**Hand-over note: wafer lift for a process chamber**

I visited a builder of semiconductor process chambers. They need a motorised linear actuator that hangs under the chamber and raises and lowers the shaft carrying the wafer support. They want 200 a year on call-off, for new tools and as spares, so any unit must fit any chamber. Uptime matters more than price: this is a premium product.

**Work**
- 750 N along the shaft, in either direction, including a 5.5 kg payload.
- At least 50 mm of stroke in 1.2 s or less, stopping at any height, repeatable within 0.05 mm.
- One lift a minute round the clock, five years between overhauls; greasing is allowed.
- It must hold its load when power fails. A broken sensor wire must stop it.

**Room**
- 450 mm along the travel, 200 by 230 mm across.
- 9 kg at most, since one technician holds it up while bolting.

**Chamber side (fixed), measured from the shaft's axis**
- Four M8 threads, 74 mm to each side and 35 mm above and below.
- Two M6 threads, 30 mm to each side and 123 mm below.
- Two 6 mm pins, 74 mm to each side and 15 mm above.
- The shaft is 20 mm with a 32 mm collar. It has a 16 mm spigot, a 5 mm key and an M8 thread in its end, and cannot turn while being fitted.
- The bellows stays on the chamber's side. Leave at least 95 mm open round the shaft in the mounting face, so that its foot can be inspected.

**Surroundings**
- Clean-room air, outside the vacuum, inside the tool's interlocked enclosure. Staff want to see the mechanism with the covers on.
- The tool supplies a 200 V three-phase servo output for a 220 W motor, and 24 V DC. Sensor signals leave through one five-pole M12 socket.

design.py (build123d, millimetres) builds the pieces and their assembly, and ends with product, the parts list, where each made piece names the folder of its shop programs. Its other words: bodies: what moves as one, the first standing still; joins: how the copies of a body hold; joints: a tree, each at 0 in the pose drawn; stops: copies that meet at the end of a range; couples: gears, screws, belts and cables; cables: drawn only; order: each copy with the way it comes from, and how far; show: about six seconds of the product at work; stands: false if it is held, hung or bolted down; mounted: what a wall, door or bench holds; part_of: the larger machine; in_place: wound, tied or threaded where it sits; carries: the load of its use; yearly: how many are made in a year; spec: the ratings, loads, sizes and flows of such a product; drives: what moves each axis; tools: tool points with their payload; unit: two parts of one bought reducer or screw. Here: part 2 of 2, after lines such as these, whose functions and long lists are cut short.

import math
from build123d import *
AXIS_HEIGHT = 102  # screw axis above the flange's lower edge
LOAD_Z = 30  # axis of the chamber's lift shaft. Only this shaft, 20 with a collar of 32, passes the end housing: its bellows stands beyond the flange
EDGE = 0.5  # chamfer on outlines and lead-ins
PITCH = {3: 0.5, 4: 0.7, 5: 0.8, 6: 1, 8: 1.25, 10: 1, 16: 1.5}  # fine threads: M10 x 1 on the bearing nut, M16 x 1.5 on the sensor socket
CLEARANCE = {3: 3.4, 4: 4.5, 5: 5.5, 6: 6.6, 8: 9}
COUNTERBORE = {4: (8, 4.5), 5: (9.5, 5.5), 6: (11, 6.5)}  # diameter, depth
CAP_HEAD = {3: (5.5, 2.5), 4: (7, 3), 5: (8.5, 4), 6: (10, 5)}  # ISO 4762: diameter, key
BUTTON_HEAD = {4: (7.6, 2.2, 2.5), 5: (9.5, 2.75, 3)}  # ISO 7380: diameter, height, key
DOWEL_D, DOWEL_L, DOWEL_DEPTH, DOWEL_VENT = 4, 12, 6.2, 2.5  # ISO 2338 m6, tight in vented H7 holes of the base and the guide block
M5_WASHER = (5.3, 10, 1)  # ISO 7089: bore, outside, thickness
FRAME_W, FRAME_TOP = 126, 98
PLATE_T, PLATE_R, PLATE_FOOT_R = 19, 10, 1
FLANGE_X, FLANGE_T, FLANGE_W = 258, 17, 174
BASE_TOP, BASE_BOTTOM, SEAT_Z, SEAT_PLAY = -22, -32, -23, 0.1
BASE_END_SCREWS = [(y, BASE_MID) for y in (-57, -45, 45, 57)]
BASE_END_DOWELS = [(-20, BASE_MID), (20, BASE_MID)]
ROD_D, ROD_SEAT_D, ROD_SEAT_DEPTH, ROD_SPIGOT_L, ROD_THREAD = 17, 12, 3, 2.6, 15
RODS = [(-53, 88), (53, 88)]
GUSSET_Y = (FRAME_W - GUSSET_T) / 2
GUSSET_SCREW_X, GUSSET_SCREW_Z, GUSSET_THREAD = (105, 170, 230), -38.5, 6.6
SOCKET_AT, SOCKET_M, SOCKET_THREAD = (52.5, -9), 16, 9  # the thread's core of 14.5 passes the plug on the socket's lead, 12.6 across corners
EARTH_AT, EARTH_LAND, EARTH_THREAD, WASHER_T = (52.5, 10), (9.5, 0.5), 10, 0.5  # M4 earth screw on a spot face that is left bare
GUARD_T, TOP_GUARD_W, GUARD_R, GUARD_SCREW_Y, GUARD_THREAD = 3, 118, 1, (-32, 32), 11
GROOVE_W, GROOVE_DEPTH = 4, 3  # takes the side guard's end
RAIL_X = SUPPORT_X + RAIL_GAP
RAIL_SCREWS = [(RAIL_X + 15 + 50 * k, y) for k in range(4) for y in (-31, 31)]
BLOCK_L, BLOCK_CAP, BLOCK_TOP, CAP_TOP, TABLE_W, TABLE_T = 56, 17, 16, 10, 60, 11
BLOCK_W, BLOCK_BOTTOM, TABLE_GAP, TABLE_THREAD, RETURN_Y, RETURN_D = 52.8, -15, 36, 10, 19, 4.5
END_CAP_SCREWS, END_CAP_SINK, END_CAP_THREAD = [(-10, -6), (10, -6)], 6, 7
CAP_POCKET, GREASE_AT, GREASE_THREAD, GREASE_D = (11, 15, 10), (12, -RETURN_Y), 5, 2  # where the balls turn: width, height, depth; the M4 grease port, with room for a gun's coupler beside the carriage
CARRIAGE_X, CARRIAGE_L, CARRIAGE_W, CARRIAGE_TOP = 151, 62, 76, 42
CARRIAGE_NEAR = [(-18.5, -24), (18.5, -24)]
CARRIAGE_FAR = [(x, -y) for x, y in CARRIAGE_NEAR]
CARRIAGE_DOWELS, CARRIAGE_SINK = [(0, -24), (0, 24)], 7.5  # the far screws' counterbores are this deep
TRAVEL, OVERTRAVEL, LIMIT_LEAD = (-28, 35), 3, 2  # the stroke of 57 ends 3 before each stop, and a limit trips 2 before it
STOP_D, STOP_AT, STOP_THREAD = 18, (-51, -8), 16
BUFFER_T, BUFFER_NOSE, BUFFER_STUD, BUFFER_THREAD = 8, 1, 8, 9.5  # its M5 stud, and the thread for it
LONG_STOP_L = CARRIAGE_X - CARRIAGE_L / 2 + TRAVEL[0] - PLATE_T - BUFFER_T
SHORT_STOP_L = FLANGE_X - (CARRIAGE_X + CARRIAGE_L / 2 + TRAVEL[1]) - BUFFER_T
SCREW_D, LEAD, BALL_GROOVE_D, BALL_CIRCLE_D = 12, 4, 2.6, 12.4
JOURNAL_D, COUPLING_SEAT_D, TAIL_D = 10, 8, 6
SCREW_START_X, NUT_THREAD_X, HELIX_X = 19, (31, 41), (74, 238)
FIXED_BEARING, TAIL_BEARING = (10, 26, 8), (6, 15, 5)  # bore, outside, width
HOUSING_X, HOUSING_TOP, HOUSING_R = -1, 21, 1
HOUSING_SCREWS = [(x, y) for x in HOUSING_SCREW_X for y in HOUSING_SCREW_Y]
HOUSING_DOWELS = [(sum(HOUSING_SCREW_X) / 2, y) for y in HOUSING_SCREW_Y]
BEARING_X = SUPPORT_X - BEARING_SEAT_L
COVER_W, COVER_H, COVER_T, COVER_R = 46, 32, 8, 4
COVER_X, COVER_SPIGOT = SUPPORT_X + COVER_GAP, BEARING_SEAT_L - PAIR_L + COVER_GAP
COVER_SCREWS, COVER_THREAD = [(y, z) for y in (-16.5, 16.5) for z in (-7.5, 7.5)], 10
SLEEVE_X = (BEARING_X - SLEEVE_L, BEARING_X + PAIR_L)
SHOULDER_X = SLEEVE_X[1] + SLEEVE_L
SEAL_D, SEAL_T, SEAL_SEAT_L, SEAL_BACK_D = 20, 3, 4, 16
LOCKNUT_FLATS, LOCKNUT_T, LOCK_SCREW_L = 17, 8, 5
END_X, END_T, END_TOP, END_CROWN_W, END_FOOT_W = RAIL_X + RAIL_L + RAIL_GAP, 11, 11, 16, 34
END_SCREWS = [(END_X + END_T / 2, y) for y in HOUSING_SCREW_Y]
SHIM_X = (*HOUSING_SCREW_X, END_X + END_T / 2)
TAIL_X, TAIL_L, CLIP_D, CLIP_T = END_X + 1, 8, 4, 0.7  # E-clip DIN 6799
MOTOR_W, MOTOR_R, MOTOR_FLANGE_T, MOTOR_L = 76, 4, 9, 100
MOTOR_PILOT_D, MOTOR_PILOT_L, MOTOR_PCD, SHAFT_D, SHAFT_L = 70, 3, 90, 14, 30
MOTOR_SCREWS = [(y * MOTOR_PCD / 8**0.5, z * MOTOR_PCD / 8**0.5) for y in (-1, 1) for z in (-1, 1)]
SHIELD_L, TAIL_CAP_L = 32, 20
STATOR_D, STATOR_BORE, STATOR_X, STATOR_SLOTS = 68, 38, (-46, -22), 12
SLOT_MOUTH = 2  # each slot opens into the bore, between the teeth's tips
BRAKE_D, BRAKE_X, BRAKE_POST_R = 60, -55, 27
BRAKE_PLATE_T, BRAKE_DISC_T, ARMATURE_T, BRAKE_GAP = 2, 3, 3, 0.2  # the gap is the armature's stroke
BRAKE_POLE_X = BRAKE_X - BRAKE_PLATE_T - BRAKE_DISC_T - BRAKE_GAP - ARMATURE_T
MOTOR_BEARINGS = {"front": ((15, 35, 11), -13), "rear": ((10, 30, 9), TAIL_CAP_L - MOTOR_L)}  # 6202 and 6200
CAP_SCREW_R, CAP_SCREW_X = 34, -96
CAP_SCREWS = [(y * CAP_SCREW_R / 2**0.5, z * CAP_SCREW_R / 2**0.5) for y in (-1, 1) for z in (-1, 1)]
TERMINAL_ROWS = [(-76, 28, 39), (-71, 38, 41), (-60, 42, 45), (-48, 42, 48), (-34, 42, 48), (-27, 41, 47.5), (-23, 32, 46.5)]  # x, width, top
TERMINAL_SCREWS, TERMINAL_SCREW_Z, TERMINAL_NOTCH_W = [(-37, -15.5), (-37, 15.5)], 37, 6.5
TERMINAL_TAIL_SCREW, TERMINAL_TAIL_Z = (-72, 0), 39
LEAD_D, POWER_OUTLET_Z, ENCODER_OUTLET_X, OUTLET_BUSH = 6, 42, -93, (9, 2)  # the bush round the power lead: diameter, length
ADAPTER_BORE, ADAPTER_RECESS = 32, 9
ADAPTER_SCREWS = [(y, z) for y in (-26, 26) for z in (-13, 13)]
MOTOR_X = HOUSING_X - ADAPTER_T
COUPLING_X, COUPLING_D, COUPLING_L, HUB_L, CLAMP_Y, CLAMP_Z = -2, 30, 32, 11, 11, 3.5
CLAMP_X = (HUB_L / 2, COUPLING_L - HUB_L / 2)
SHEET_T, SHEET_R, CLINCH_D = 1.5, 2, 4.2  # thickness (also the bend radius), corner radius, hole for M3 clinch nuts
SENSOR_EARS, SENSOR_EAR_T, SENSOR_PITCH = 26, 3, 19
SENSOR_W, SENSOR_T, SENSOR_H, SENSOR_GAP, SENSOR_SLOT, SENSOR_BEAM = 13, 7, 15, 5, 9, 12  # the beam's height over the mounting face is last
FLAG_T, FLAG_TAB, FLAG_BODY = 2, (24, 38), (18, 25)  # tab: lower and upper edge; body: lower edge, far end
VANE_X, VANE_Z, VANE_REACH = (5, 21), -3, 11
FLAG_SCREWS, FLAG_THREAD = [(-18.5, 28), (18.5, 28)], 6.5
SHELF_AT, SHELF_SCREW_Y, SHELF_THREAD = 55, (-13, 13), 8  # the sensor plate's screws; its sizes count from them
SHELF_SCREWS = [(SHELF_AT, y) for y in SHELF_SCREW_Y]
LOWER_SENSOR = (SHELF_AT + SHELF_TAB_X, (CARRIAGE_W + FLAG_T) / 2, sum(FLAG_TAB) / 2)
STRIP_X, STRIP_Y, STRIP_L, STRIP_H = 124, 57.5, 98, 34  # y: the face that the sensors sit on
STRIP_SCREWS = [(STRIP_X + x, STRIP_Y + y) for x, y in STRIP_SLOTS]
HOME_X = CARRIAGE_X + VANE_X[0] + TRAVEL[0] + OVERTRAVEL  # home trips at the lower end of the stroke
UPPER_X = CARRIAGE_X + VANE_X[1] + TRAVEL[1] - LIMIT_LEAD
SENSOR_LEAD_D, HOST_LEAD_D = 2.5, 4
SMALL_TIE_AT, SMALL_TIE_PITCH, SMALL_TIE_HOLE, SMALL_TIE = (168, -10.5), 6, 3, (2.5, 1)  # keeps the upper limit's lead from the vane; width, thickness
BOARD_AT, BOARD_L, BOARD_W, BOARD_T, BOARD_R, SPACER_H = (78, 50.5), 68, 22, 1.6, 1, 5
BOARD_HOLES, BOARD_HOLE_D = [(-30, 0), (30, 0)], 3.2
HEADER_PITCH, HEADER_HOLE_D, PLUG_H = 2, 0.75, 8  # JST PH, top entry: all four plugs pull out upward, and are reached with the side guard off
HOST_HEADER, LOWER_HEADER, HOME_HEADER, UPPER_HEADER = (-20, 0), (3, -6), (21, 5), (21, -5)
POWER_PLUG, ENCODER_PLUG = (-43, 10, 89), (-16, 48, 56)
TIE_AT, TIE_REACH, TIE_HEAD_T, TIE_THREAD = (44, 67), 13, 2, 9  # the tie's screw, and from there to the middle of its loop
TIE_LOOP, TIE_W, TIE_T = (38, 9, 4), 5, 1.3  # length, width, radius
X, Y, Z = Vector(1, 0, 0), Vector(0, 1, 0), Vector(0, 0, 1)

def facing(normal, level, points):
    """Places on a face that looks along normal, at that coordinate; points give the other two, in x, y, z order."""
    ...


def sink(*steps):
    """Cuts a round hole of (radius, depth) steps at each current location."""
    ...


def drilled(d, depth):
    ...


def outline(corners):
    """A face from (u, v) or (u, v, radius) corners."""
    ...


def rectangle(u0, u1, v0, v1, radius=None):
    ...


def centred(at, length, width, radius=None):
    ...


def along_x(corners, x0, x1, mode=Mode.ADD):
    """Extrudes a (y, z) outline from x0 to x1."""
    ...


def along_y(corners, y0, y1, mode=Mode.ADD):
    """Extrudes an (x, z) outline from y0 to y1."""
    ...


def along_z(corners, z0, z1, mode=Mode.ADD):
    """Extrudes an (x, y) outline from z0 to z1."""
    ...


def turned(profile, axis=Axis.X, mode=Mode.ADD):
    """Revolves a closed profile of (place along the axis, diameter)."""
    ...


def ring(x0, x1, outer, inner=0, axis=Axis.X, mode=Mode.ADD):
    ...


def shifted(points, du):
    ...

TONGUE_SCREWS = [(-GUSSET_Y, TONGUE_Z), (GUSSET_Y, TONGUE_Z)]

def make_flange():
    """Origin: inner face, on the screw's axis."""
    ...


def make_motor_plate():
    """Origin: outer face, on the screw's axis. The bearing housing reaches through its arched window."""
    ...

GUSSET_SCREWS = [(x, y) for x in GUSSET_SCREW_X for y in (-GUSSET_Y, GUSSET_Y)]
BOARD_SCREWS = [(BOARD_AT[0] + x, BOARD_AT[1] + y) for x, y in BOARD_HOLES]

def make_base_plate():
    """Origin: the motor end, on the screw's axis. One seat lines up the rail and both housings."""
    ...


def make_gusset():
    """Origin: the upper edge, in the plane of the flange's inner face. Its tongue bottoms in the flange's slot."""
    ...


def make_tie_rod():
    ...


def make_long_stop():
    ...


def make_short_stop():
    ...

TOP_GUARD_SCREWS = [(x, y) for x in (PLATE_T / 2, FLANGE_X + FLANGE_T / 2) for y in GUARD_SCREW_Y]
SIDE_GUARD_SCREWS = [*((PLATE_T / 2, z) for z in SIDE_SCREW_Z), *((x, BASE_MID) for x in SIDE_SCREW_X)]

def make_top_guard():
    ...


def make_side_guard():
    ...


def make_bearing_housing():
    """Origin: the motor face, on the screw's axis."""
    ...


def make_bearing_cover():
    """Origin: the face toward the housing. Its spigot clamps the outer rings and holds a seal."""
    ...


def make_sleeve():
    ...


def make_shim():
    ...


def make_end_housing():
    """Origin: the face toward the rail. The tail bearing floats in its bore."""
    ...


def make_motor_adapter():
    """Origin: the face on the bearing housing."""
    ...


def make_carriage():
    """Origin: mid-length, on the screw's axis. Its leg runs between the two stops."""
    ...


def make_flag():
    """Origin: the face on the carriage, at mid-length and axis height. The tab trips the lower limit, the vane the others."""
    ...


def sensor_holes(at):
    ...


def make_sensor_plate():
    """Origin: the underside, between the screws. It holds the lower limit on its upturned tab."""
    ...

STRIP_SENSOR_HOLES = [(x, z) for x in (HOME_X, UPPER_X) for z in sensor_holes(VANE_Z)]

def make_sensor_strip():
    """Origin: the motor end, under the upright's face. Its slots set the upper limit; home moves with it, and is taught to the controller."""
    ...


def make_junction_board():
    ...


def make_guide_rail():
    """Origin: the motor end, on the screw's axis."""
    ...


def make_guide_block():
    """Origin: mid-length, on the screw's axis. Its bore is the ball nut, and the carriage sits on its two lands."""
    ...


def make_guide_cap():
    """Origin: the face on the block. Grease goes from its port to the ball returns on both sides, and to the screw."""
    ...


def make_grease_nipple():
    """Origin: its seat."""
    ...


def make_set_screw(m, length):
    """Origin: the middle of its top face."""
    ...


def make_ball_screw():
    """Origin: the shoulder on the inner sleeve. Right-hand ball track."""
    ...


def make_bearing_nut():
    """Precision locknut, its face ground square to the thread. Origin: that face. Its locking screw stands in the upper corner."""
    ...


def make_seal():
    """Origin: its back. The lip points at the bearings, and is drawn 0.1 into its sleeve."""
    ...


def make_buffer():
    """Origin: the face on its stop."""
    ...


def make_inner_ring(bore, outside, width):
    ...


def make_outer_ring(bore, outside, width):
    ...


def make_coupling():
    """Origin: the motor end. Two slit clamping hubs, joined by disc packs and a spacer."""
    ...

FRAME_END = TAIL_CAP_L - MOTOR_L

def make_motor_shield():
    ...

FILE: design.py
def make_motor_frame():
    with BuildPart() as frame:
        ring(FRAME_END, -SHIELD_L, MOTOR_W, STATOR_D)
        chamfer(frame.edges().filter_by(GeomType.CIRCLE).group_by(SortBy.RADIUS)[-1], EDGE)
        with Locations(facing(Z, MOTOR_W / 2, [(BRAKE_X, 0)])):
            drilled(10, 6)  # the winding's and the brake's wires rise to the terminal cover
    return frame.part


def stator_slots():
    with BuildSketch(Plane.YZ) as slots:
        with PolarLocations(26, STATOR_SLOTS):
            RectangleRounded(10, 6, 2)
    return slots.sketch


def make_motor_stator():
    with BuildPart() as stator:
        ring(*STATOR_X, STATOR_D, STATOR_BORE)
        extrude(Pos(STATOR_X[0], 0, 0) * stator_slots(), STATOR_X[1] - STATOR_X[0], dir=X, mode=Mode.SUBTRACT)
        with BuildSketch(Plane.YZ.offset(STATOR_X[0])):
            with PolarLocations(STATOR_BORE / 2, STATOR_SLOTS):
                Rectangle(3 * SLOT_MOUTH, SLOT_MOUTH)
        extrude(amount=STATOR_X[1] - STATOR_X[0], mode=Mode.SUBTRACT)
    return stator.part


def make_motor_winding():
    with BuildPart() as winding:
        extrude(Pos(STATOR_X[0], 0, 0) * stator_slots(), STATOR_X[1] - STATOR_X[0], dir=X)
        for x, way in zip(STATOR_X, (-1, 1)):
            turned([(x, STATOR_BORE + 2), (x + 7 * way, STATOR_BORE + 2, 3), (x + 7 * way, STATOR_D - 4, 3), (x, STATOR_D - 4)])
    return winding.part


def make_motor_rotor():
    (front, _, _), front_x = MOTOR_BEARINGS["front"]
    (rear, _, rear_w), rear_x = MOTOR_BEARINGS["rear"]
    magnets = STATOR_BORE - 1
    with BuildPart() as rotor:
        turned([(SHAFT_L, 0), (SHAFT_L, SHAFT_D - 1), (SHAFT_L - EDGE, SHAFT_D), (0, SHAFT_D), (0, front), (front_x, front), (front_x, 19), (STATOR_X[1], 19),
                (STATOR_X[1], magnets), (STATOR_X[0], magnets), (STATOR_X[0], SHAFT_D), (rear_x + rear_w, SHAFT_D), (rear_x + rear_w, rear),
                (rear_x - 1, rear), (rear_x - 1, 6), (rear_x - 9, 6), (rear_x - 9, 0)])
    return rotor.part


def make_brake_body():
    """Coil body and rear shield in one, with the counter plate on three posts."""
    (_, outside, width), x = MOTOR_BEARINGS["rear"]
    with BuildPart() as body:
        turned([(x, outside), (x + width, outside), (x + width, 24), (BRAKE_POLE_X, 24), (BRAKE_POLE_X, BRAKE_D), (x + 4, BRAKE_D), (x + 4, STATOR_D), (x, STATOR_D)])
        ring(x + 6, BRAKE_POLE_X, 48, 36, mode=Mode.SUBTRACT)
        ring(BRAKE_X - BRAKE_PLATE_T, BRAKE_X, BRAKE_D, 26)
        with BuildSketch(Plane.YZ.offset(BRAKE_X)):
            with PolarLocations(BRAKE_POST_R, 3):
                Circle(2)
        extrude(amount=-9)
    return body.part


def make_brake_coil():
    with BuildPart() as coil:
        ring(FRAME_END + 6, BRAKE_X - 9, 48, 36)
    return coil.part


def make_brake_armature():
    with BuildPart() as armature:
        with BuildSketch(Plane.YZ.offset(BRAKE_POLE_X)):
            Circle(BRAKE_D / 2)
            Circle(13, mode=Mode.SUBTRACT)
            with PolarLocations(BRAKE_POST_R, 3):
                Circle(2.1, mode=Mode.SUBTRACT)
        extrude(amount=ARMATURE_T)
    return armature.part


def make_brake_disc():
    back = BRAKE_POLE_X + ARMATURE_T + BRAKE_GAP / 2
    with BuildPart() as disc:
        ring(back, back + BRAKE_DISC_T, 48, SHAFT_D)
        ring(BRAKE_X - 8, BRAKE_X, 22, SHAFT_D)
    return disc.part


def make_encoder_disc():
    with BuildPart() as disc:
        ring(FRAME_END - 8, FRAME_END - 2, 14, 6)
        ring(FRAME_END - 7, FRAME_END - 6, 40, 6)
    return disc.part


def make_encoder_board():
    """With its posts and the read head, which straddles the disc."""
    with BuildPart() as board:
        ring(FRAME_END - 12.6, FRAME_END - 11, 56)
        with BuildSketch(Plane.YZ.offset(FRAME_END)):
            with PolarLocations(24.5, 3, start_angle=90):
                Circle(2.5)
        extrude(amount=-11)
        along_y([(FRAME_END + x, z) for x, z in ((-11, -15), (-7.5, -15), (-7.5, -21), (-5.5, -21), (-5.5, -15), (-2, -15), (-2, -25), (-11, -25))], -6, 6)
    return board.part


def make_tail_cap():
    with BuildPart() as cap:
        with BuildSketch(Plane.YZ.offset(-MOTOR_L)):
            Circle(MOTOR_W / 2)
            add(outline(rectangle(-18, 18, 0, MOTOR_W / 2 + 0.5, 3)))
        extrude(amount=TAIL_CAP_L)
        chamfer(cap.faces().sort_by(Axis.X)[0].edges(), 1.5)
        chamfer(cap.faces().sort_by(Axis.X)[-1].edges(), EDGE)
        ring(3 - MOTOR_L, FRAME_END, 60, mode=Mode.SUBTRACT)
        with Locations(facing(-X, -MOTOR_L, CAP_SCREWS)):
            sink((4.5, 0), (4.5, MOTOR_L + CAP_SCREW_X), (1.5, MOTOR_L + CAP_SCREW_X), (1.5, 14))
        with Locations(facing(Z, MOTOR_W / 2 + 0.5, [(ENCODER_OUTLET_X, 0)])):
            drilled(LEAD_D + 1, 10)
    return cap.part


def terminal_sections(rows, wall):
    return [Plane.YZ.offset(x) * outline(rectangle(wall - w / 2, w / 2 - wall, 20 + wall, top - wall, 7 - wall)) for x, w, top in rows]


def make_terminal_cover():
    """Its two front screws sit in notches that are open to the sides."""
    front, (bush_d, bush_l) = TERMINAL_ROWS[-1][0], OUTLET_BUSH
    with BuildPart() as room:
        loft(terminal_sections(TERMINAL_ROWS[1:-1], 2))
        with Locations([*TERMINAL_SCREWS, TERMINAL_TAIL_SCREW]):
            Cylinder(TERMINAL_NOTCH_W / 2 + 2, 2 * MOTOR_W, mode=Mode.SUBTRACT)
    with BuildPart() as cover:
        loft(terminal_sections(TERMINAL_ROWS, 0))
        with Locations((front, 0, POWER_OUTLET_Z)):
            Cylinder(bush_d / 2, 2 * bush_l, rotation=(0, 90, 0))
        add(room.part, mode=Mode.SUBTRACT)
        ring(-MOTOR_L, 0, MOTOR_W, mode=Mode.SUBTRACT)
        with BuildSketch(Plane.XY.offset(TERMINAL_SCREW_Z)):
            for x, y in TERMINAL_SCREWS:
                SlotCenterPoint((x, 2 * y), (x, y), TERMINAL_NOTCH_W)
        extrude(amount=15, mode=Mode.SUBTRACT)
        with Locations(facing(Z, TERMINAL_TAIL_Z + 15, [TERMINAL_TAIL_SCREW])):
            drilled(TERMINAL_NOTCH_W, 15)
        with Locations(facing(X, front + bush_l, [(0, POWER_OUTLET_Z)])):
            drilled(LEAD_D + 0.4, 6 + bush_l)
    return cover.part


def make_cover_screw():
    with BuildPart() as screw:
        turned([(0, 0), (0, 5.6), (2.4, 5.6, 1.2), (2.4, 0)], Axis.Z)
        with Locations((0, 0, 2.4)):
            Box(3, 0.7, 2.4, mode=Mode.SUBTRACT)
            Box(0.7, 3, 2.4, mode=Mode.SUBTRACT)
    return screw.part


# ---------------------------------------------------------------- bought: sensors and plugs
def make_sensor():
    """Slotted photo sensor on its mounting face, the slot opening along z."""
    with BuildPart() as sensor:
        with BuildSketch():
            SlotOverall(SENSOR_EARS, SENSOR_T)
            with GridLocations(SENSOR_PITCH, 0, 2, 1):
                Circle(1.6, mode=Mode.SUBTRACT)
        extrude(amount=SENSOR_EAR_T)
        along_z(centred((0, 0), SENSOR_W, SENSOR_T, 0.5), 0, SENSOR_H)
        along_z(centred((0, 0), SENSOR_GAP, 2 * SENSOR_T), SENSOR_H - SENSOR_SLOT, SENSOR_H, Mode.SUBTRACT)
    return sensor.part


def make_top_header(poles):
    """Top-entry header. Origin: the middle pin; the pins run along x."""
    half = (HEADER_PITCH * (poles + 1) - 0.1) / 2
    with BuildPart() as header:
        along_z(rectangle(-half, half, -2.8, 1.7), 0, 6)
        along_z(rectangle(0.05 - half, half - 0.05, -2.5, 1.4), 6, PLUG_H)
    return header.part


def make_sensor_socket():
    """M12 A-coded panel connector, five poles. Origin: its seat on the panel."""
    with BuildPart() as socket:
        with BuildSketch():
            RegularPolygon(9, 6, major_radius=False)
        extrude(amount=4)
        ring(-SOCKET_THREAD, 0, SOCKET_M, 13, Axis.Z)
        ring(0, 15, 12, axis=Axis.Z)
        ring(6, 15, 9.5, axis=Axis.Z, mode=Mode.SUBTRACT)
        with BuildSketch(Plane.XY.offset(6)):
            Circle(0.5)
            with PolarLocations(2.5, 4, start_angle=45):
                Circle(0.5)
        extrude(amount=6)
        along_z(centred((4.6, 0), 1.2, 1.4), 6, 14)
    return socket.part


def make_power_plug():
    """Round metal plug with a coupling ring and a saddle clamp. The lead enters at the origin, along x."""
    with BuildPart() as plug:
        turned([(0, 0), (0, 12), (7, 12), (7, 17), (16, 17), (17, 19), (22, 19), (22, 21), (23, 22), (35, 22), (36, 21), (36, 15), (28, 15), (28, 0)])
        with BuildSketch(Plane.YZ.offset(24)):
            with PolarLocations(11.3, 16):
                Circle(0.9)
        extrude(amount=10, mode=Mode.SUBTRACT)
        along_z(centred((3, 0), 6, 24, 2.5), -2.5, 2.5)
        with Locations((3, -9, 2.5), (3, 9, 2.5)):
            Cylinder(2.4, 2, align=(Align.CENTER, Align.CENTER, Align.MIN))
        with BuildSketch(Plane.YZ.offset(28)):
            with PolarLocations(4.5, 6):
                Circle(0.8)
        extrude(amount=6)
        along_x(rectangle(-0.8, 0.8, 6.5, 8), 28, 35)
    return plug.part


def make_encoder_plug():
    """Black plastic plug, twelve poles, with a key rib. The lead enters at the origin, along x."""
    with BuildPart() as plug:
        turned([(0, 0), (0, 9), (7, 11), (7, 0)])
        along_x(centred((0, 0), 16, 13, 2), 7, 30)
        along_x(rectangle(-2, 2, 6, 8), 16, 30)
        with BuildSketch(Plane.YZ.offset(30)):
            with GridLocations(3.4, 3.4, 4, 3):
                Rectangle(2.2, 2.2)
        extrude(amount=-8, mode=Mode.SUBTRACT)
    return plug.part


def make_cable_tie():
    """Tie with a screw-down head, closed round the coiled leads. Origin: the screw, on the plate."""
    length, width, radius = TIE_LOOP
    with BuildPart() as tie:
        along_x(rectangle(-TIE_REACH, 4.5, -4.5, 4.5, 2), -TIE_HEAD_T, 0)
        near, far = -TIE_REACH - width / 2, -TIE_REACH + width / 2
        along_z(rectangle(-length - TIE_T, 0, near - TIE_T, far + TIE_T, radius + TIE_T), -TIE_W / 2, TIE_W / 2)
        along_z(rectangle(-length, -TIE_HEAD_T, near, far, radius), -TIE_W / 2, TIE_W / 2, Mode.SUBTRACT)
        with Locations(facing(X, 0, [(0, 0)])):
            drilled(CLEARANCE[4], TIE_HEAD_T)
    return tie.part


def make_small_tie():
    """Closed round a sensor's lead and through two holes of the strip. Origin: between these, on the strip's face."""
    (width, thickness), half = SMALL_TIE, SMALL_TIE_PITCH / 2
    front = -SENSOR_LEAD_D - thickness
    with BuildPart() as tie:
        along_x(rectangle(front, SHEET_T + thickness, -half - thickness / 2, half + thickness / 2, thickness), -width / 2, width / 2)
        along_x(rectangle(-SENSOR_LEAD_D, SHEET_T, thickness / 2 - half, half - thickness / 2), -width / 2, width / 2, Mode.SUBTRACT)
        along_x(rectangle(front - 2.5, front, -2, 2, 0.5), -2.2, 2.2)
    return tie.part


# ---------------------------------------------------------------- bought: fasteners
def shank(m, length):
    return [(-length, 0), (-length, 0.76 * m), (0.12 * m - length, m), (0, m)]


def key_socket(top, key, depth):
    extrude(Plane.XY.offset(top) * hexagon(key), -depth, mode=Mode.SUBTRACT)


def hexagon(flats):
    return outline([(flats / 3**0.5 * math.cos(k * math.pi / 3), flats / 3**0.5 * math.sin(k * math.pi / 3)) for k in range(6)])


def make_cap_screw(m, length):
    head, key = CAP_HEAD[m]
    with BuildPart() as screw:
        turned([*shank(m, length), (0, head), (0.9 * m, head), (m, 0.9 * head), (m, 0)], Axis.Z)
        key_socket(m, key, 0.55 * m)
    return screw.part


def make_button_screw(m, length):
    head, height, key = BUTTON_HEAD[m]
    with BuildPart() as screw:
        with BuildSketch(Plane.ZX):
            with BuildLine():
                Polyline((height, 0.2 * head), (height, 0), *((s, d / 2) for s, d in shank(m, length)), (0, head / 2), (0.15 * height, head / 2))
                RadiusArc((0.15 * height, head / 2), (height, 0.2 * head), 0.7 * head)
            make_face()
        revolve(axis=Axis.Z)
        key_socket(height, key, 0.6 * height)
    return screw.part


def make_dowel():
    with BuildPart() as dowel:
        ring(0, DOWEL_L, DOWEL_D, axis=Axis.Z)
        chamfer(dowel.edges().filter_by(GeomType.CIRCLE), 0.4)
    return dowel.part


def make_washer(bore, outside, thickness):
    with BuildPart() as washer:
        ring(0, thickness, outside, bore, Axis.Z)
    return washer.part


def make_e_clip():
    with BuildPart() as clip:
        ring(0, CLIP_T, 9, CLIP_D, Axis.Z)
        along_z([(0, 1.67), (0, -1.67), (1.5, -1.67), (5, -2.8), (5, 2.8), (1.5, 1.67)], 0, CLIP_T, Mode.SUBTRACT)
    return clip.part


def make_clinch_nut():
    with BuildPart() as nut:
        turned([(-0.9, 3), (-0.9, CLINCH_D), (0, CLINCH_D), (0, 6.3), (1.5, 6.3), (1.5, 3)], Axis.Z)
    return nut.part


def make_earth_washer():
    with BuildPart() as washer:
        with BuildSketch():
            Circle(4)
            Circle(2.15, mode=Mode.SUBTRACT)
            with PolarLocations(4, 11):
                Rectangle(1.8, 0.3, mode=Mode.SUBTRACT)
        extrude(amount=WASHER_T)
    return washer.part


def make_spacer():
    with BuildPart() as spacer:
        ring(0, SPACER_H, 6, BOARD_HOLE_D, Axis.Z)
    return spacer.part


# ---------------------------------------------------------------- assembly
def at(x=0, y=0, z=0):
    return Pos(x, y, z + AXIS_HEIGHT)


def coaxial(x):
    """Lays a piece's z along the screw's axis."""
    return at(x) * Rot(0, 90, 0)


def on(normal, level, points, piece):
    """Copies of a fastener, their heads on that face."""
    return [at() * place * piece for place in facing(normal, level, points)]


BOARD_Z = BASE_TOP + SPACER_H
BOARD_TOP = BOARD_Z + BOARD_T
LOWER_SENSOR_HOLES = [(y, LOWER_SENSOR[2]) for y in sensor_holes(LOWER_SENSOR[1])]


def on_board(point, height=0):
    return BOARD_AT[0] + point[0], BOARD_AT[1] + point[1], BOARD_TOP + height


if __name__ == "__main__":
    cap = {size: make_cap_screw(*size) for size in [(3, 6), (3, 10), (3, 12), (3, 16), (4, 8), (4, 12), (5, 12), (5, 16), (5, 20), (5, 25), (6, 20), (6, 25), (6, 35)]}
    button = {size: make_button_screw(*size) for size in [(4, 8), (4, 10), (5, 30)]}
    gusset, tie_rod, dowel, sensor, buffer = make_gusset(), make_tie_rod(), make_dowel(), make_sensor(), make_buffer()
    sleeve, seal, shim, guide_cap = make_sleeve(), make_seal(), make_shim(), make_guide_cap()
    clinch_nut, spacer, cover_screw, sensor_header = make_clinch_nut(), make_spacer(), make_cover_screw(), make_top_header(3)
    fixed_inner, fixed_outer = make_inner_ring(*FIXED_BEARING), make_outer_ring(*FIXED_BEARING)
    fixed_places = [coaxial(BEARING_X + k * FIXED_BEARING[2]) for k in (1, 0)]
    cap_places = [at(CARRIAGE_X + way * BLOCK_L / 2) * Rot(0, 0, turn) for way, turn in ((-1, 180), (1, 0))]
    grease_port = Pos(*GREASE_AT, CAP_TOP)
    (front, front_x), (rear, rear_x) = MOTOR_BEARINGS.values()
    motor, outer_x = at(MOTOR_X), FLANGE_X + FLANGE_T
    strip_sensor = Plane((0, 0, 0), x_dir=Z, z_dir=-Y).location
    assembly = Compound(children=[
        at(FLANGE_X) * make_flange(),  # Flange-1
        at() * make_motor_plate(),  # Motor plate-1
        at(PLATE_T) * make_base_plate(),  # Base plate-1
        *[at(FLANGE_X, y, BASE_BOTTOM) * gusset for y in (-GUSSET_Y, GUSSET_Y)],  # Gusset
        *[at(PLATE_T - ROD_SPIGOT_L, y, z) * tie_rod for y, z in RODS],  # Tie rod
        at(PLATE_T, *STOP_AT) * make_long_stop(),  # Long stop-1
        at(FLANGE_X, *STOP_AT) * Rot(0, 0, 180) * make_short_stop(),  # Short stop-1
        *on(X, PLATE_T + LONG_STOP_L, [STOP_AT], buffer),  # Buffer
        *on(-X, FLANGE_X - SHORT_STOP_L, [STOP_AT], buffer),  # Buffer
        at(z=FRAME_TOP) * make_top_guard(),  # Top guard-1
        at(y=FRAME_W / 2) * make_side_guard(),  # Side guard-1
        at(RAIL_X) * make_guide_rail(),  # Guide rail-1
        at(CARRIAGE_X) * make_guide_block(),  # Guide block-1
        *[place * guide_cap for place in cap_places],  # Guide end cap
        *[place * seating * cap[3, 16] for place in cap_places for seating in facing(X, BLOCK_CAP - END_CAP_SINK, END_CAP_SCREWS)],  # End cap screw
        cap_places[0] * grease_port * make_grease_nipple(),  # Grease nipple-1
        cap_places[1] * grease_port * make_set_screw(4, 4),  # Grease plug-1
        at(CARRIAGE_X) * make_carriage(),  # Carriage-1
        at(CARRIAGE_X, CARRIAGE_W / 2) * make_flag(),  # Flag-1
        at(SHOULDER_X) * make_ball_screw(),  # Ball screw-1
        *[at(x, 0, SEAT_Z) * shim for x in SHIM_X],  # Shim
        at(HOUSING_X) * make_bearing_housing(),  # Bearing housing-1
        at(COVER_X) * make_bearing_cover(),  # Bearing cover-1
        *[place * fixed_inner for place in fixed_places],  # Fixed bearing inner ring
        *[place * fixed_outer for place in fixed_places],  # Fixed bearing outer ring
        *[at(x) * sleeve for x in SLEEVE_X],  # Sleeve
        *on(X, BEARING_X - SEAL_SEAT_L, [(0, 0)], seal),  # Seal
        *on(-X, COVER_X - COVER_SPIGOT + SEAL_SEAT_L, [(0, 0)], seal),  # Seal
        at(SLEEVE_X[0]) * make_bearing_nut(),  # Bearing nut-1
        at(SLEEVE_X[0] - LOCKNUT_T / 2, 0, JOURNAL_D / 2 + LOCK_SCREW_L) * make_set_screw(3, LOCK_SCREW_L),  # Locking screw-1
        at(END_X) * make_end_housing(),  # End housing-1
        coaxial(TAIL_X) * make_inner_ring(*TAIL_BEARING),  # Tail bearing inner ring-1
        coaxial(TAIL_X) * make_outer_ring(*TAIL_BEARING),  # Tail bearing outer ring-1
        coaxial(TAIL_X + TAIL_BEARING[2]) * make_e_clip(),  # E-clip-1
        at(COUPLING_X) * make_coupling(),  # Coupling-1
        at(HOUSING_X) * make_motor_adapter(),  # Motor adapter-1
        motor * make_motor_shield(),  # Motor shield-1
        motor * make_motor_frame(),  # Motor frame-1
        motor * make_motor_stator(),  # Motor stator-1
        motor * make_motor_winding(),  # Motor winding-1
        motor * make_motor_rotor(),  # Motor rotor-1
        coaxial(MOTOR_X + front_x) * make_inner_ring(*front),  # Motor front inner ring-1
        coaxial(MOTOR_X + front_x) * make_outer_ring(*front),  # Motor front outer ring-1
        coaxial(MOTOR_X + rear_x) * make_inner_ring(*rear),  # Motor rear inner ring-1
        coaxial(MOTOR_X + rear_x) * make_outer_ring(*rear),  # Motor rear outer ring-1
        motor * make_brake_body(),  # Brake body-1
        motor * make_brake_coil(),  # Brake coil-1
        motor * make_brake_armature(),  # Brake armature-1
        motor * make_brake_disc(),  # Brake disc-1
        motor * make_encoder_disc(),  # Encoder disc-1
        motor * make_encoder_board(),  # Encoder board-1
        motor * make_tail_cap(),  # Motor tail cap-1
        motor * make_terminal_cover(),  # Motor terminal cover-1
        *on(-X, MOTOR_X + CAP_SCREW_X, CAP_SCREWS, cover_screw),  # Motor cover screw
        *on(Z, TERMINAL_SCREW_Z, shifted(TERMINAL_SCREWS, -MOTOR_X), cover_screw),  # Motor cover screw
        *on(Z, TERMINAL_TAIL_Z, shifted([TERMINAL_TAIL_SCREW], -MOTOR_X), cover_screw),  # Motor cover screw
        at(*POWER_PLUG) * Rot(0, 0, 90) * Rot(-35, 0, 0) * make_power_plug(),  # Power plug-1
        at(*ENCODER_PLUG) * Rot(0, 0, 90) * Rot(0, 90, 0) * make_encoder_plug(),  # Encoder plug-1
        at(0, *TIE_AT) * make_cable_tie(),  # Cable tie-1
        at(SMALL_TIE_AT[0], STRIP_Y, SMALL_TIE_AT[1]) * make_small_tie(),  # Small cable tie-1
        at(SHELF_AT, 0, HOUSING_TOP) * make_sensor_plate(),  # Sensor plate-1
        at(STRIP_X, STRIP_Y, BASE_TOP) * make_sensor_strip(),  # Sensor strip-1
        *on(X, LOWER_SENSOR[0], [LOWER_SENSOR[1:]], sensor),  # Lower limit sensor
        at(HOME_X, STRIP_Y, VANE_Z) * strip_sensor * sensor,  # Home sensor-1
        at(UPPER_X, STRIP_Y, VANE_Z) * strip_sensor * sensor,  # Upper limit sensor-1
        at(*BOARD_AT, BOARD_Z) * make_junction_board(),  # Junction board-1
        at(*on_board(HOST_HEADER)) * Rot(0, 0, -90) * make_top_header(5),  # Host header-1
        at(*on_board(LOWER_HEADER)) * sensor_header,  # Top header-1
        *[at(*on_board(point)) * Rot(0, 0, 90) * sensor_header for point in (HOME_HEADER, UPPER_HEADER)],  # Top header
        *on(Z, BASE_TOP, BOARD_SCREWS, spacer),  # Spacer
        *on(-X, 0, [SOCKET_AT], make_sensor_socket()),  # Sensor socket
        *on(-X, EARTH_LAND[1], [EARTH_AT], make_earth_washer()),  # Earth washer
        *on(-X, EARTH_LAND[1] - WASHER_T, [EARTH_AT], cap[4, 8]),  # Earth screw
        *on(-X, LOWER_SENSOR[0] - SHEET_T, LOWER_SENSOR_HOLES, clinch_nut),  # Clinch nut
        *on(Y, STRIP_Y + SHEET_T, STRIP_SENSOR_HOLES, clinch_nut),  # Clinch nut
        *on(X, LOWER_SENSOR[0] + SENSOR_EAR_T, LOWER_SENSOR_HOLES, cap[3, 6]),  # Sensor screw
        *on(-Y, STRIP_Y - SENSOR_EAR_T, STRIP_SENSOR_HOLES, cap[3, 6]),  # Sensor screw
        *on(Z, HOUSING_TOP + SHEET_T, SHELF_SCREWS, button[4, 8]),  # Bracket screw
        *on(Z, BASE_TOP + SHEET_T, STRIP_SCREWS, button[4, 8]),  # Bracket screw
        *on(-X, -TIE_HEAD_T, [TIE_AT], button[4, 8]),  # Bracket screw
        *on(Z, BOARD_TOP, BOARD_SCREWS, cap[3, 12]),  # Board screw
        *on(Y, CARRIAGE_W / 2 + FLAG_T, shifted(FLAG_SCREWS, -CARRIAGE_X), cap[3, 6]),  # Flag screw
        *on(-Z, BASE_BOTTOM, RAIL_SCREWS, cap[5, 16]),  # Rail screw
        *on(-Z, BASE_BOTTOM, HOUSING_SCREWS + END_SCREWS, cap[5, 20]),  # Housing screw
        *on(-Z, GUSSET_SCREW_Z, GUSSET_SCREWS, cap[4, 12]),  # Gusset screw
        *on(X, COVER_X + COVER_T - COUNTERBORE[4][1], COVER_SCREWS, cap[4, 12]),  # Cover screw
        *on(Z, CARRIAGE_TOP, shifted(CARRIAGE_NEAR, -CARRIAGE_X), cap[6, 35]),  # Carriage screw
        *on(Z, CARRIAGE_TOP - CARRIAGE_SINK, shifted(CARRIAGE_FAR, -CARRIAGE_X), cap[6, 25]),  # Sunk carriage screw
        *on(X, outer_x - COUNTERBORE[5][1], BASE_END_SCREWS, cap[5, 20]),  # Flange screw
        *on(X, outer_x - COUNTERBORE[5][1], TONGUE_SCREWS, cap[5, 16]),  # Tongue screw
        *on(X, outer_x - COUNTERBORE[6][1], RODS, cap[6, 20]),  # Rod screw
        *on(-X, COUNTERBORE[6][1], RODS, cap[6, 20]),  # Rod screw
        *on(X, outer_x - COUNTERBORE[5][1], [STOP_AT], cap[5, 25]),  # Stop screw
        *on(-X, COUNTERBORE[5][1], [STOP_AT], cap[5, 25]),  # Stop screw
        *on(-X, 0, BASE_END_SCREWS, button[5, 30]),  # Plate screw
        *on(-X, MOTOR_X + ADAPTER_RECESS, ADAPTER_SCREWS, cap[5, 20]),  # Adapter screw
        *on(-X, MOTOR_X - MOTOR_FLANGE_T, MOTOR_SCREWS, make_washer(*M5_WASHER)),  # Flange washer
        *on(-X, MOTOR_X - MOTOR_FLANGE_T - M5_WASHER[2], MOTOR_SCREWS, cap[5, 20]),  # Motor screw
        *on(Z, CLAMP_Z, [(COUPLING_X + x, CLAMP_Y) for x in CLAMP_X], cap[3, 10]),  # Clamp screw
        *on(Z, FRAME_TOP + GUARD_T, TOP_GUARD_SCREWS, cap[5, 12]),  # Top guard screw

        *on(Y, FRAME_W / 2 + GUARD_T, SIDE_GUARD_SCREWS, button[4, 10]),  # Side guard screw
        *on(Z, SEAT_Z - DOWEL_L / 2, HOUSING_DOWELS, dowel),  # Dowel
        *on(Z, BLOCK_TOP - DOWEL_L / 2, shifted(CARRIAGE_DOWELS, -CARRIAGE_X), dowel),  # Dowel
        *on(X, FLANGE_X - DOWEL_L / 2, BASE_END_DOWELS, dowel),  # Dowel
        *on(X, PLATE_T - DOWEL_L / 2, BASE_END_DOWELS, dowel),  # Dowel
    ])


# ---------------------------------------------------------------- product
def made(folder, material, finish):
    return {"folder": folder, "material": material, "finish": finish}


def bought(name, finish, material, grams, threads=()):
    return {"bought": name, "finish": finish, "material": material, "grams": grams, **({"threads": list(threads)} if threads else {})}


def standard(name):
    return {"bought": name, "finish": "stainless steel"}


def female(m, normal, level, points, depth):
    places = [place.position for place in facing(normal, level, points)]
    return [{"male": False, "d": m, "pitch": PITCH[m], "from": tuple(p), "to": tuple(p - normal * depth)} for p in places]


def male(m, start, end):
    return [{"male": True, "d": m, "pitch": PITCH[m], "from": start, "to": end}]


def copies(name, first, last=None):
    """Name-1 to Name-first, or Name-first to Name-last."""
    return [f"{name}-{k}" for k in (range(first, last + 1) if last else range(1, first + 1))]


def put(names, way=None, travel=40):
    return {"put": [names] if isinstance(names, str) else names, **({"from": tuple(way), "travel": travel} if way else {})}


def spot(x, y, z):
    return [x, y, z + AXIS_HEIGHT]


def lead(d, *points, finish="black rubber"):
    """A cable on the frame through (x, y, z, direction) points."""
    return {"d": d, "finish": finish, "through": [["frame", spot(*p[:3]), list(p[3])] for p in points]}


def plugged(d, header, *points):
    """A grey lead that comes straight down into a plug of the junction board."""
    return lead(d, *points, (*on_board(header, PLUG_H + 3), -Z), (*on_board(header, PLUG_H), -Z), finish="light grey plastic")


def coil(x0, x1, centre, radius, start, quarters):
    """Points of a lead wound about x: from the top (start 0) over the far side, a quarter turn apart."""
    points = []
    for k in range(quarters + 1):
        a = (start + k) * math.pi / 2
        s, c = round(math.sin(a)), round(math.cos(a))
        points.append((x0 + (x1 - x0) * k / quarters, centre[0] + radius * s, centre[1] + radius * c, ((x1 - x0) / (quarters * radius * math.pi / 2), c, -s)))
    return points


ALUMINIUM, CLEAR, BLACK, IVORY = "aluminium 6061-T6", "aluminium", "#2a2c2b anodised", "#e6e0cc paint"
MOTOR = "AC servo motor 76 mm, 200 V 220 W 0.7 N m, with 24 V 1.4 N m brake and 2000-line encoder"
GUIDE = "U-section ball guide 72 x 27 x 180 with ball screw 12 x 4 class C5, nut in the block, 6 kN dynamic, 250 N m static moment"
FIXED = "angular contact ball bearing 7000 DF, 10 x 26 x 8, of a matched pair, class P5, light preload"
SENSOR = "slotted photo sensor 5 mm, 24 V 15 mA, PNP light-on, with lead"
MOTOR_PARTS = {  # finish, material, grams
    "Motor shield": (IVORY, "aluminium", 230), "Motor frame": ("#d6cdb9 paint", "aluminium", 115), "Motor stator": ("steel", "electrical steel M270-35A", 330),
    "Motor winding": ("copper", "copper", 170), "Motor rotor": ("steel", "steel", 290),
    "Motor front inner ring": ("steel", "steel", 14), "Motor front outer ring": ("steel", "steel", 31),
    "Motor rear inner ring": ("steel", "steel", 9), "Motor rear outer ring": ("steel", "steel", 23),
    "Brake body": ("zinc steel", "steel", 220), "Brake coil": ("copper", "copper", 45), "Brake armature": ("steel", "steel", 50), "Brake disc": ("#5b4a3a plastic", "friction lining", 15),
    "Encoder disc": ("chrome", "glass", 5), "Encoder board": ("green plastic", "FR4", 12),
    "Motor tail cap": ("#e9e2cd plastic", "PBT", 50), "Motor terminal cover": ("#e9e6d6 plastic", "PBT", 10), "Motor cover screw": ("blackened steel", "steel", 0.4)}
MOTOR_COPIES = [name for part in MOTOR_PARTS for name in copies(part, 7 if part == "Motor cover screw" else 1)]
BLOCK_COPIES = ["Guide block-1", *copies("Guide end cap", 2), *copies("End cap screw", 4), "Grease nipple-1", "Grease plug-1"]
HEADERS = ["Host header-1", *copies("Top header", 3)]
SCREWS = {"Sensor screw": "M3x6", "Board screw": "M3x12", "Flag screw": "M3x6", "Clamp screw": "M3x10", "Earth screw": "M4x8", "Gusset screw": "M4x12", "Cover screw": "M4x12",
          "Rail screw": "M5x16", "Housing screw": "M5x20", "Flange screw": "M5x20", "Tongue screw": "M5x16", "Stop screw": "M5x25", "Adapter screw": "M5x20", "Motor screw": "M5x20",
          "Top guard screw": "M5x12", "Rod screw": "M6x20", "Carriage screw": "M6x35", "Sunk carriage screw": "M6x25"}

product = {
    "name": "Ball-screw wafer lift actuator",
    "yearly": 200,
    "part_of": "semiconductor process chamber",
    "stands": False,
    "mounted": ["Flange-1"],
    "pieces": {
        "Flange": made("flange", ALUMINIUM, CLEAR),
        "Motor plate": made("motor_plate", ALUMINIUM, CLEAR),
        "Base plate": made("base_plate", ALUMINIUM, CLEAR),
        "Gusset": made("gusset", ALUMINIUM, CLEAR),
        "Tie rod": made("tie_rod", ALUMINIUM, CLEAR),
        "Carriage": made("carriage", ALUMINIUM, CLEAR),
        "Motor adapter": made("motor_adapter", ALUMINIUM, CLEAR),
        "Bearing housing": made("bearing_housing", ALUMINIUM, BLACK),
        "Bearing cover": made("bearing_cover", ALUMINIUM, BLACK),
        "End housing": made("end_housing", ALUMINIUM, BLACK),
        "Sleeve": made("sleeve", "stainless steel 303", "stainless steel"),
        "Shim": made("shim", "stainless steel 304", "stainless steel"),
        "Long stop": made("long_stop", "acetal (POM)", "white plastic"),
        "Short stop": made("short_stop", "acetal (POM)", "white plastic"),
        "Top guard": made("top_guard", "PC", "clear"),
        "Side guard": made("side_guard", "PC", "clear"),
        "Sensor plate": made("sensor_plate", "aluminium 5052-H32", CLEAR),
        "Sensor strip": made("sensor_strip", "aluminium 5052-H32", CLEAR),
        "Flag": made("flag", "aluminium 5052-H32", BLACK),
        "Junction board": made("junction_board", "FR4", "green plastic"),
        **{name: bought(MOTOR, *rest) for name, rest in MOTOR_PARTS.items()},
        "Guide rail": bought(GUIDE, "blackened steel", "steel", 900, female(5, -Z, SEAT_Z, shifted(RAIL_SCREWS, RAIL_X), 9)),
        "Guide block": bought(GUIDE, "blackened steel", "steel", 585, female(6, Z, BLOCK_TOP, CARRIAGE_NEAR + CARRIAGE_FAR, TABLE_THREAD)
                              + female(3, -X, -BLOCK_L / 2, END_CAP_SCREWS, END_CAP_THREAD) + female(3, X, BLOCK_L / 2, END_CAP_SCREWS, END_CAP_THREAD)),
        "Guide end cap": bought(GUIDE, "black plastic", "acetal (POM)", 23, female(4, Z, CAP_TOP, [GREASE_AT], GREASE_THREAD)),
        "End cap screw": bought(GUIDE, "blackened steel", "steel", 1.3, male(3, [0, 0, 0], [0, 0, -16])),
        "Grease nipple": bought(GUIDE, "blackened steel", "steel", 1.3, male(4, [0, 0, 0], [0, 0, -4])),
        "Grease plug": bought(GUIDE, "blackened steel", "steel", 0.3, male(4, [0, 0, 0], [0, 0, -4])),
        "Ball screw": bought(GUIDE, "steel", "steel", 161, male(JOURNAL_D, [NUT_THREAD_X[1] - SHOULDER_X, 0, 0], [NUT_THREAD_X[0] - SHOULDER_X, 0, 0])),
        "Fixed bearing inner ring": bought(FIXED, "steel", "steel", 6),
        "Fixed bearing outer ring": bought(FIXED, "steel", "steel", 13),
        "Seal": bought("shaft lip seal 14 x 20 x 3, steel-cased NBR", "black rubber", "rubber NBR", 1.5),
        "Bearing nut": bought("precision bearing locknut M10 x 1, 17 across flats, 8 wide", "nickel", "steel", 9,
                              female(JOURNAL_D, X, 0, [(0, 0)], LOCKNUT_T) + female(3, Z, JOURNAL_D / 2 + LOCK_SCREW_L, [(-LOCKNUT_T / 2, 0)], LOCK_SCREW_L)),
        "Locking screw": bought("set screw M3 x 5 with brass tip", "stainless steel", "stainless steel", 0.2, male(3, [0, 0, 0], [0, 0, -LOCK_SCREW_L])),
        "Buffer": bought("urethane rubber buffer 18 x 8, 90 Shore A, with bonded steel stud M5 x 8", "white plastic", "polyurethane", 4, male(5, [0, 0, 0], [0, 0, -BUFFER_STUD])),
        "Tail bearing inner ring": {"bought": "BEARING 696"},
        "Tail bearing outer ring": {"bought": "BEARING 696"},
        "Coupling": bought("clamping disc coupling 30 x 32, bores 14 and 8, 2.5 N m", "aluminium", "aluminium", 45, female(3, Z, -0.5, [(x, CLAMP_Y) for x in CLAMP_X], 8)),
        "Lower limit sensor": bought(SENSOR, "black plastic", "PBT", 3),
        "Home sensor": bought(SENSOR, "black plastic", "PBT", 3),
        "Upper limit sensor": bought(SENSOR, "#6e2a34 plastic", "PBT", 3),
        "Host header": bought("JST PH top-entry header with plug, 5 poles, 2 A", "white plastic", "PA6", 0.8),
        "Top header": bought("JST PH top-entry header with plug, 3 poles, 2 A", "white plastic", "PA6", 0.6),
        "Sensor socket": bought("M12 A-coded panel socket, M16 x 1.5 fixing, 5 poles, 4 A, with lead: 24 V DC power inlet and three signals", "nickel", "brass", 20,
                                male(SOCKET_M, [0, 0, 0], [0, 0, -SOCKET_THREAD])),
        "Power plug": bought("round metal cable plug, 6 poles, 250 V 10 A", "nickel", "zinc", 35),
        "Encoder plug": bought("keyed cable plug, 12 poles, 50 V 1 A", "black plastic", "PA6", 8),
        "Cable tie": bought("cable tie with screw-down head, 5 wide", "black plastic", "PA6", 1.2),
        "Small cable tie": bought("cable tie, 2.5 wide", "black plastic", "PA6", 0.1),
        "Earth washer": bought("serrated lock washer DIN 6798 A 4.3", "stainless steel", "stainless steel", 0.1),
        "Spacer": bought("spacer 6 x 3.2 x 5", "white plastic", "PA6", 0.1),
        **{name: standard(f"ISO4762 {size}") for name, size in SCREWS.items()},
        "Bracket screw": standard("ISO7380 M4x8"),
        "Side guard screw": standard("ISO7380 M4x10"),
        "Plate screw": standard("ISO7380 M5x30"),
        "Flange washer": standard("ISO7089 M5"),
        "Dowel": standard(f"ISO2338 {DOWEL_D}x{DOWEL_L}"),
        "E-clip": standard(f"DIN6799 {CLIP_D}"),
        "Clinch nut": standard("CLINCH M3"),
    },
    "bodies": {
        "frame": ["Flange-1"],
        "carriage": [*BLOCK_COPIES, "Carriage-1", "Flag-1", *copies("Carriage screw", 2), *copies("Sunk carriage screw", 2),
                     *copies("Flag screw", 2), *copies("Dowel", 3, 4)],
        "spindle": ["Ball screw-1", *copies("Fixed bearing inner ring", 2), *copies("Sleeve", 2), "Bearing nut-1", "Locking screw-1", "Tail bearing inner ring-1", "E-clip-1", "Coupling-1",
                    *copies("Clamp screw", 2), "Motor rotor-1", "Motor front inner ring-1", "Motor rear inner ring-1", "Brake disc-1", "Encoder disc-1"],
    },
    "joins": [
        ["Coupling-1", "Motor rotor-1", "clamp"], ["Coupling-1", "Ball screw-1", "clamp"], ["Tail bearing inner ring-1", "Ball screw-1", "press"],
        *([nut, "Sensor plate-1", "press"] for nut in copies("Clinch nut", 2)),
        *([nut, "Sensor strip-1", "press"] for nut in copies("Clinch nut", 3, 6)),
        *([header, "Junction board-1", "solder"] for header in HEADERS),
        ["Seal-1", "Bearing housing-1", "press"], ["Seal-2", "Bearing cover-1", "press"],
    ],
    "joints": [
        {"name": "lift", "type": "slide", "on": "frame", "moves": "carriage", "at": spot(CARRIAGE_X, 0, 0), "axis": [1, 0, 0], "range": list(TRAVEL)},
        {"name": "spindle", "type": "hinge", "on": "frame", "moves": "spindle", "at": spot(SHOULDER_X, 0, 0), "axis": [1, 0, 0]},
    ],
    "stops": [{"joint": "lift", "at": TRAVEL[0], "between": ["Carriage-1", "Buffer-1"]}, {"joint": "lift", "at": TRAVEL[1], "between": ["Carriage-1", "Buffer-2"]}],
    "couples": [{"follows": "spindle", "drive": "lift", "ratio": -360 / LEAD, "between": ["Ball screw-1", "Guide block-1"], "unit": True}],
    # 0.7 N m, less 0.08 of drag in nut, bearings, seals and guide, gives 876 N on a 4 mm lead at 90%; the drive limits the motor to 1.15 N m and 1125 rpm.
    # The load of 750 N, which includes the payload, and the carriage's 11 N take 0.62 N m. They drive the screw back with 0.44 N m, against the brake's 1.4.
    "drives": [{"joint": "lift", "by": ["Motor stator-1", "Motor rotor-1"], "rated": 870, "peak": 1500, "speed": 75, "brake": True}],
    "tools": [{"on": "Carriage-1", "at": spot(CARRIAGE_X + CARRIAGE_L / 2, 0, LOAD_Z), "payload_kg": 5.5}],
    "carries": [{"on": ["Carriage-1"], "newtons": 750, "way": [-1, 0, 0]}],
    # The stop button and the interlock make the drive brake to rest (0.5 mm from full speed, fully loaded), hold until the brake has closed, then cut the torque.
    # On a power cut the drive shorts the winding while the brake closes. A limit stops the carriage within 0.8 of the 2 mm that are left.
    # Supply, all from the tool's cabinet:
    #   200 V three-phase, 1.5 A (3 A peak), from the servo drive, which holds fuses and overload trip -> power plug -> power lead -> winding
    #   earth: a core of the power lead -> the motor's case; the tool's bonding lead -> earth screw -> motor plate, and on by bare dowel holes and threads
    #   24 V, 0.3 A, from the drive's brake output -> power plug -> power lead -> brake coil
    #   5 V, 0.2 A, from the drive's encoder port -> encoder plug -> encoder lead -> encoder board (A, B, Z differential)
    #   24 V, 0.08 A, from the drive's I/O supply -> sensor socket -> junction board (fused) -> three sensors; the limits go straight to the drive's two
    #   overtravel inputs and home to its home input. They source current while the beam is clear, so a lost supply or any broken core reads as a limit.
    # Each sensor lead comes down into its plug from a loop or an arch, with 10 or more of slack for setting the limits and pulling the plug.
    "cables": [
        lead(LEAD_D, (MOTOR_X + TERMINAL_ROWS[-1][0], 0, POWER_OUTLET_Z, (1, 0, 0)), (-20, -8, 66, (0, 0, 1)), *coil(-24, -35.5, (13, 67), 19, 0, 6),
             (-40, -10, 69, (-0.1, 0, 1)), (*POWER_PLUG, (0, 1, 0))),
        lead(LEAD_D, (MOTOR_X + ENCODER_OUTLET_X, 0, MOTOR_W / 2, (0.6, 0, 1)), (-96, -4, 52, (1, -0.2, 0.55)), (-42, -22, 77, (1, -0.2, 0.6)), (-18, -16, 94, (1, 0.8, 0.45)),
             (-6, 10, 97, (0.1, 1, -0.2)), *coil(-6.5, -18, (9, 67), 22, 1, 7), (*ENCODER_PLUG, (0, 0, -1))),
        plugged(SENSOR_LEAD_D, LOWER_HEADER, (LOWER_SENSOR[0] + 3, LOWER_SENSOR[1], LOWER_SENSOR[2] - SENSOR_T / 2, -Z), (73, 39.5, -3, -Z), (64, 41, -12, -X), (55, 42.5, -3, Z),
                (64, 44, 6, X), (71, 44.5, 6, X)),
        plugged(SENSOR_LEAD_D, HOME_HEADER, (HOME_X - SENSOR_T / 2, STRIP_Y - 3, VANE_Z, -X), (118, 55, 1, (-1, 0, 1)), (109, 55.5, 5.5, -X)),
        plugged(SENSOR_LEAD_D, UPPER_HEADER, (UPPER_X - SENSOR_T / 2, STRIP_Y - 3, VANE_Z, -X), (SMALL_TIE_AT[0], STRIP_Y - SENSOR_LEAD_D / 2, SMALL_TIE_AT[1], -X),
                (140, 47, -14, -X), (127, 47, -14, -X), (118, 46.5, -4.5, Z), (108.5, 46, 5, -X)),
        plugged(HOST_LEAD_D, HOST_HEADER, (0, *SOCKET_AT, X), (17, *SOCKET_AT, X), (30.5, 52, 0.5, (1, 0, 2.5)), (44, 51, 10, X)),
    ],
    # The sensor leads are plugged in last, from the far side, before the side guard goes on.
    # Screws in metal take a medium threadlocker; those at the polycarbonate guards and in the acetal stops have a nylon patch instead.
    # Rail, end housing and gusset screws are tightened last, once the carriage has been run along and the flange is on; each is listed once
    "order": [
        put("Base plate-1"), put(copies("Dowel", 2) + copies("Shim", 3), Z),
        {"group": "cover", "steps": [put("Bearing cover-1"), put("Seal-2", -X)]},
        {"group": "bearing unit", "steps": [
            put("Bearing housing-1"), put("Seal-1", X), put(["Fixed bearing inner ring-2", "Fixed bearing outer ring-2"], X), put(["Fixed bearing inner ring-1", "Fixed bearing outer ring-1"], X),
            put("@cover", X), put(copies("Cover screw", 4), X)]},
        {"group": "drive", "steps": [
            put(["Guide rail-1", *BLOCK_COPIES, "Ball screw-1"]), put("Sleeve-2", -X, 60), put("@bearing unit", -X, 80), put("Sleeve-1", -X, 60), put("Bearing nut-1", -X, 60), put("Locking screw-1", Z)]},
        put("@drive", Z), put(copies("Rail screw", 8) + copies("Housing screw", 4), -Z),
        put(["Tail bearing inner ring-1", "Tail bearing outer ring-1"], X), put("E-clip-1", Z), put("End housing-1", X), put(copies("Housing screw", 5, 6), -Z),
        {"group": "strip", "steps": [
            put("Sensor strip-1"), put(copies("Clinch nut", 3, 6), Y), put(["Home sensor-1", "Upper limit sensor-1"], -Y), put(copies("Sensor screw", 3, 6), -Y),
            {"put": ["Small cable tie-1"], "in_place": "tied"}]},
        put("@strip", Z, 60), put(copies("Bracket screw", 3, 4), Z, 60),
        {"group": "board", "steps": [put("Junction board-1"), put(HEADERS, Z)]},
        put(copies("Spacer", 2), Z, 60), put("@board", Z, 60), put(copies("Board screw", 2), Z, 60),
        put(copies("Dowel", 3, 4), Z),
        {"group": "saddle", "steps": [put("Carriage-1"), put("Flag-1", Y), put(copies("Flag screw", 2), Y)]},
        put("@saddle", Z, 60), put(copies("Carriage screw", 2) + copies("Sunk carriage screw", 2), Z),
        put(copies("Gusset", 2), -Z), put(copies("Gusset screw", 6), -Z),
        put(copies("Dowel", 5, 6), X),
        {"group": "head", "steps": [
            put("Flange-1"), put([*copies("Tie rod", 2), "Short stop-1"], -X), put([*copies("Rod screw", 2), "Stop screw-1"], X), put("Buffer-2", -X)]},
        put("@head", X, 280), put(copies("Flange screw", 4) + copies("Tongue screw", 2), X),
        put(copies("Dowel", 7, 8), -X),
        {"group": "foot", "steps": [put("Motor plate-1"), put("Long stop-1", X), put(["Stop screw-2", "Sensor socket-1", "Earth washer-1"], -X), put("Earth screw-1", -X), put("Buffer-1", X)]},
        put("@foot", -X, 110), put(copies("Plate screw", 4) + copies("Rod screw", 3, 4), -X),
        put("Motor adapter-1", -X), put(copies("Adapter screw", 4), -X),
        {"group": "motor", "steps": [put(MOTOR_COPIES), put("Coupling-1", X), put("Clamp screw-1", Z)]},
        put("@motor", -X, 70), put(copies("Flange washer", 4), -X, 100), put(copies("Motor screw", 4), -X, 100), put("Clamp screw-2", Z),
        {"group": "shelf", "steps": [put("Sensor plate-1"), put(copies("Clinch nut", 2), -X), put("Lower limit sensor-1", X), put(copies("Sensor screw", 2), X)]},
        put("@shelf", Y, 110), put(copies("Bracket screw", 2), Z, 90),
        put("Cable tie-1", Y, 60), put("Bracket screw-5", -X), put(["Power plug-1", "Encoder plug-1"], Y, 80),
        {"put": ["Side guard-1"], "path": [[-GROOVE_DEPTH - 1, 0, 0], [0, 40, 0]]}, put(copies("Side guard screw", 4), Y),
        put("Top guard-1", Z), put(copies("Top guard screw", 4), Z),
    ],
    "show": [{"move": {"lift": TRAVEL[0] + OVERTRAVEL}, "seconds": 1.2}, {"move": {"lift": TRAVEL[1] - OVERTRAVEL}, "seconds": 1.6},
             {"move": {"lift": TRAVEL[0] + OVERTRAVEL}, "seconds": 1.6}, {"move": {"lift": 0}, "seconds": 1.2}],
    "spec": {"grams": 6500, "size": [FLANGE_X + FLANGE_T - MOTOR_X + MOTOR_L, FLANGE_W, None], "volts": 200, "watts": 220,
             "loads": [{"on": "Carriage-1", "newtons": 750, "way": [way, 0, 0], "at": spot(CARRIAGE_X + CARRIAGE_L / 2, 0, LOAD_Z)} for way in (-1, 1)]},
}
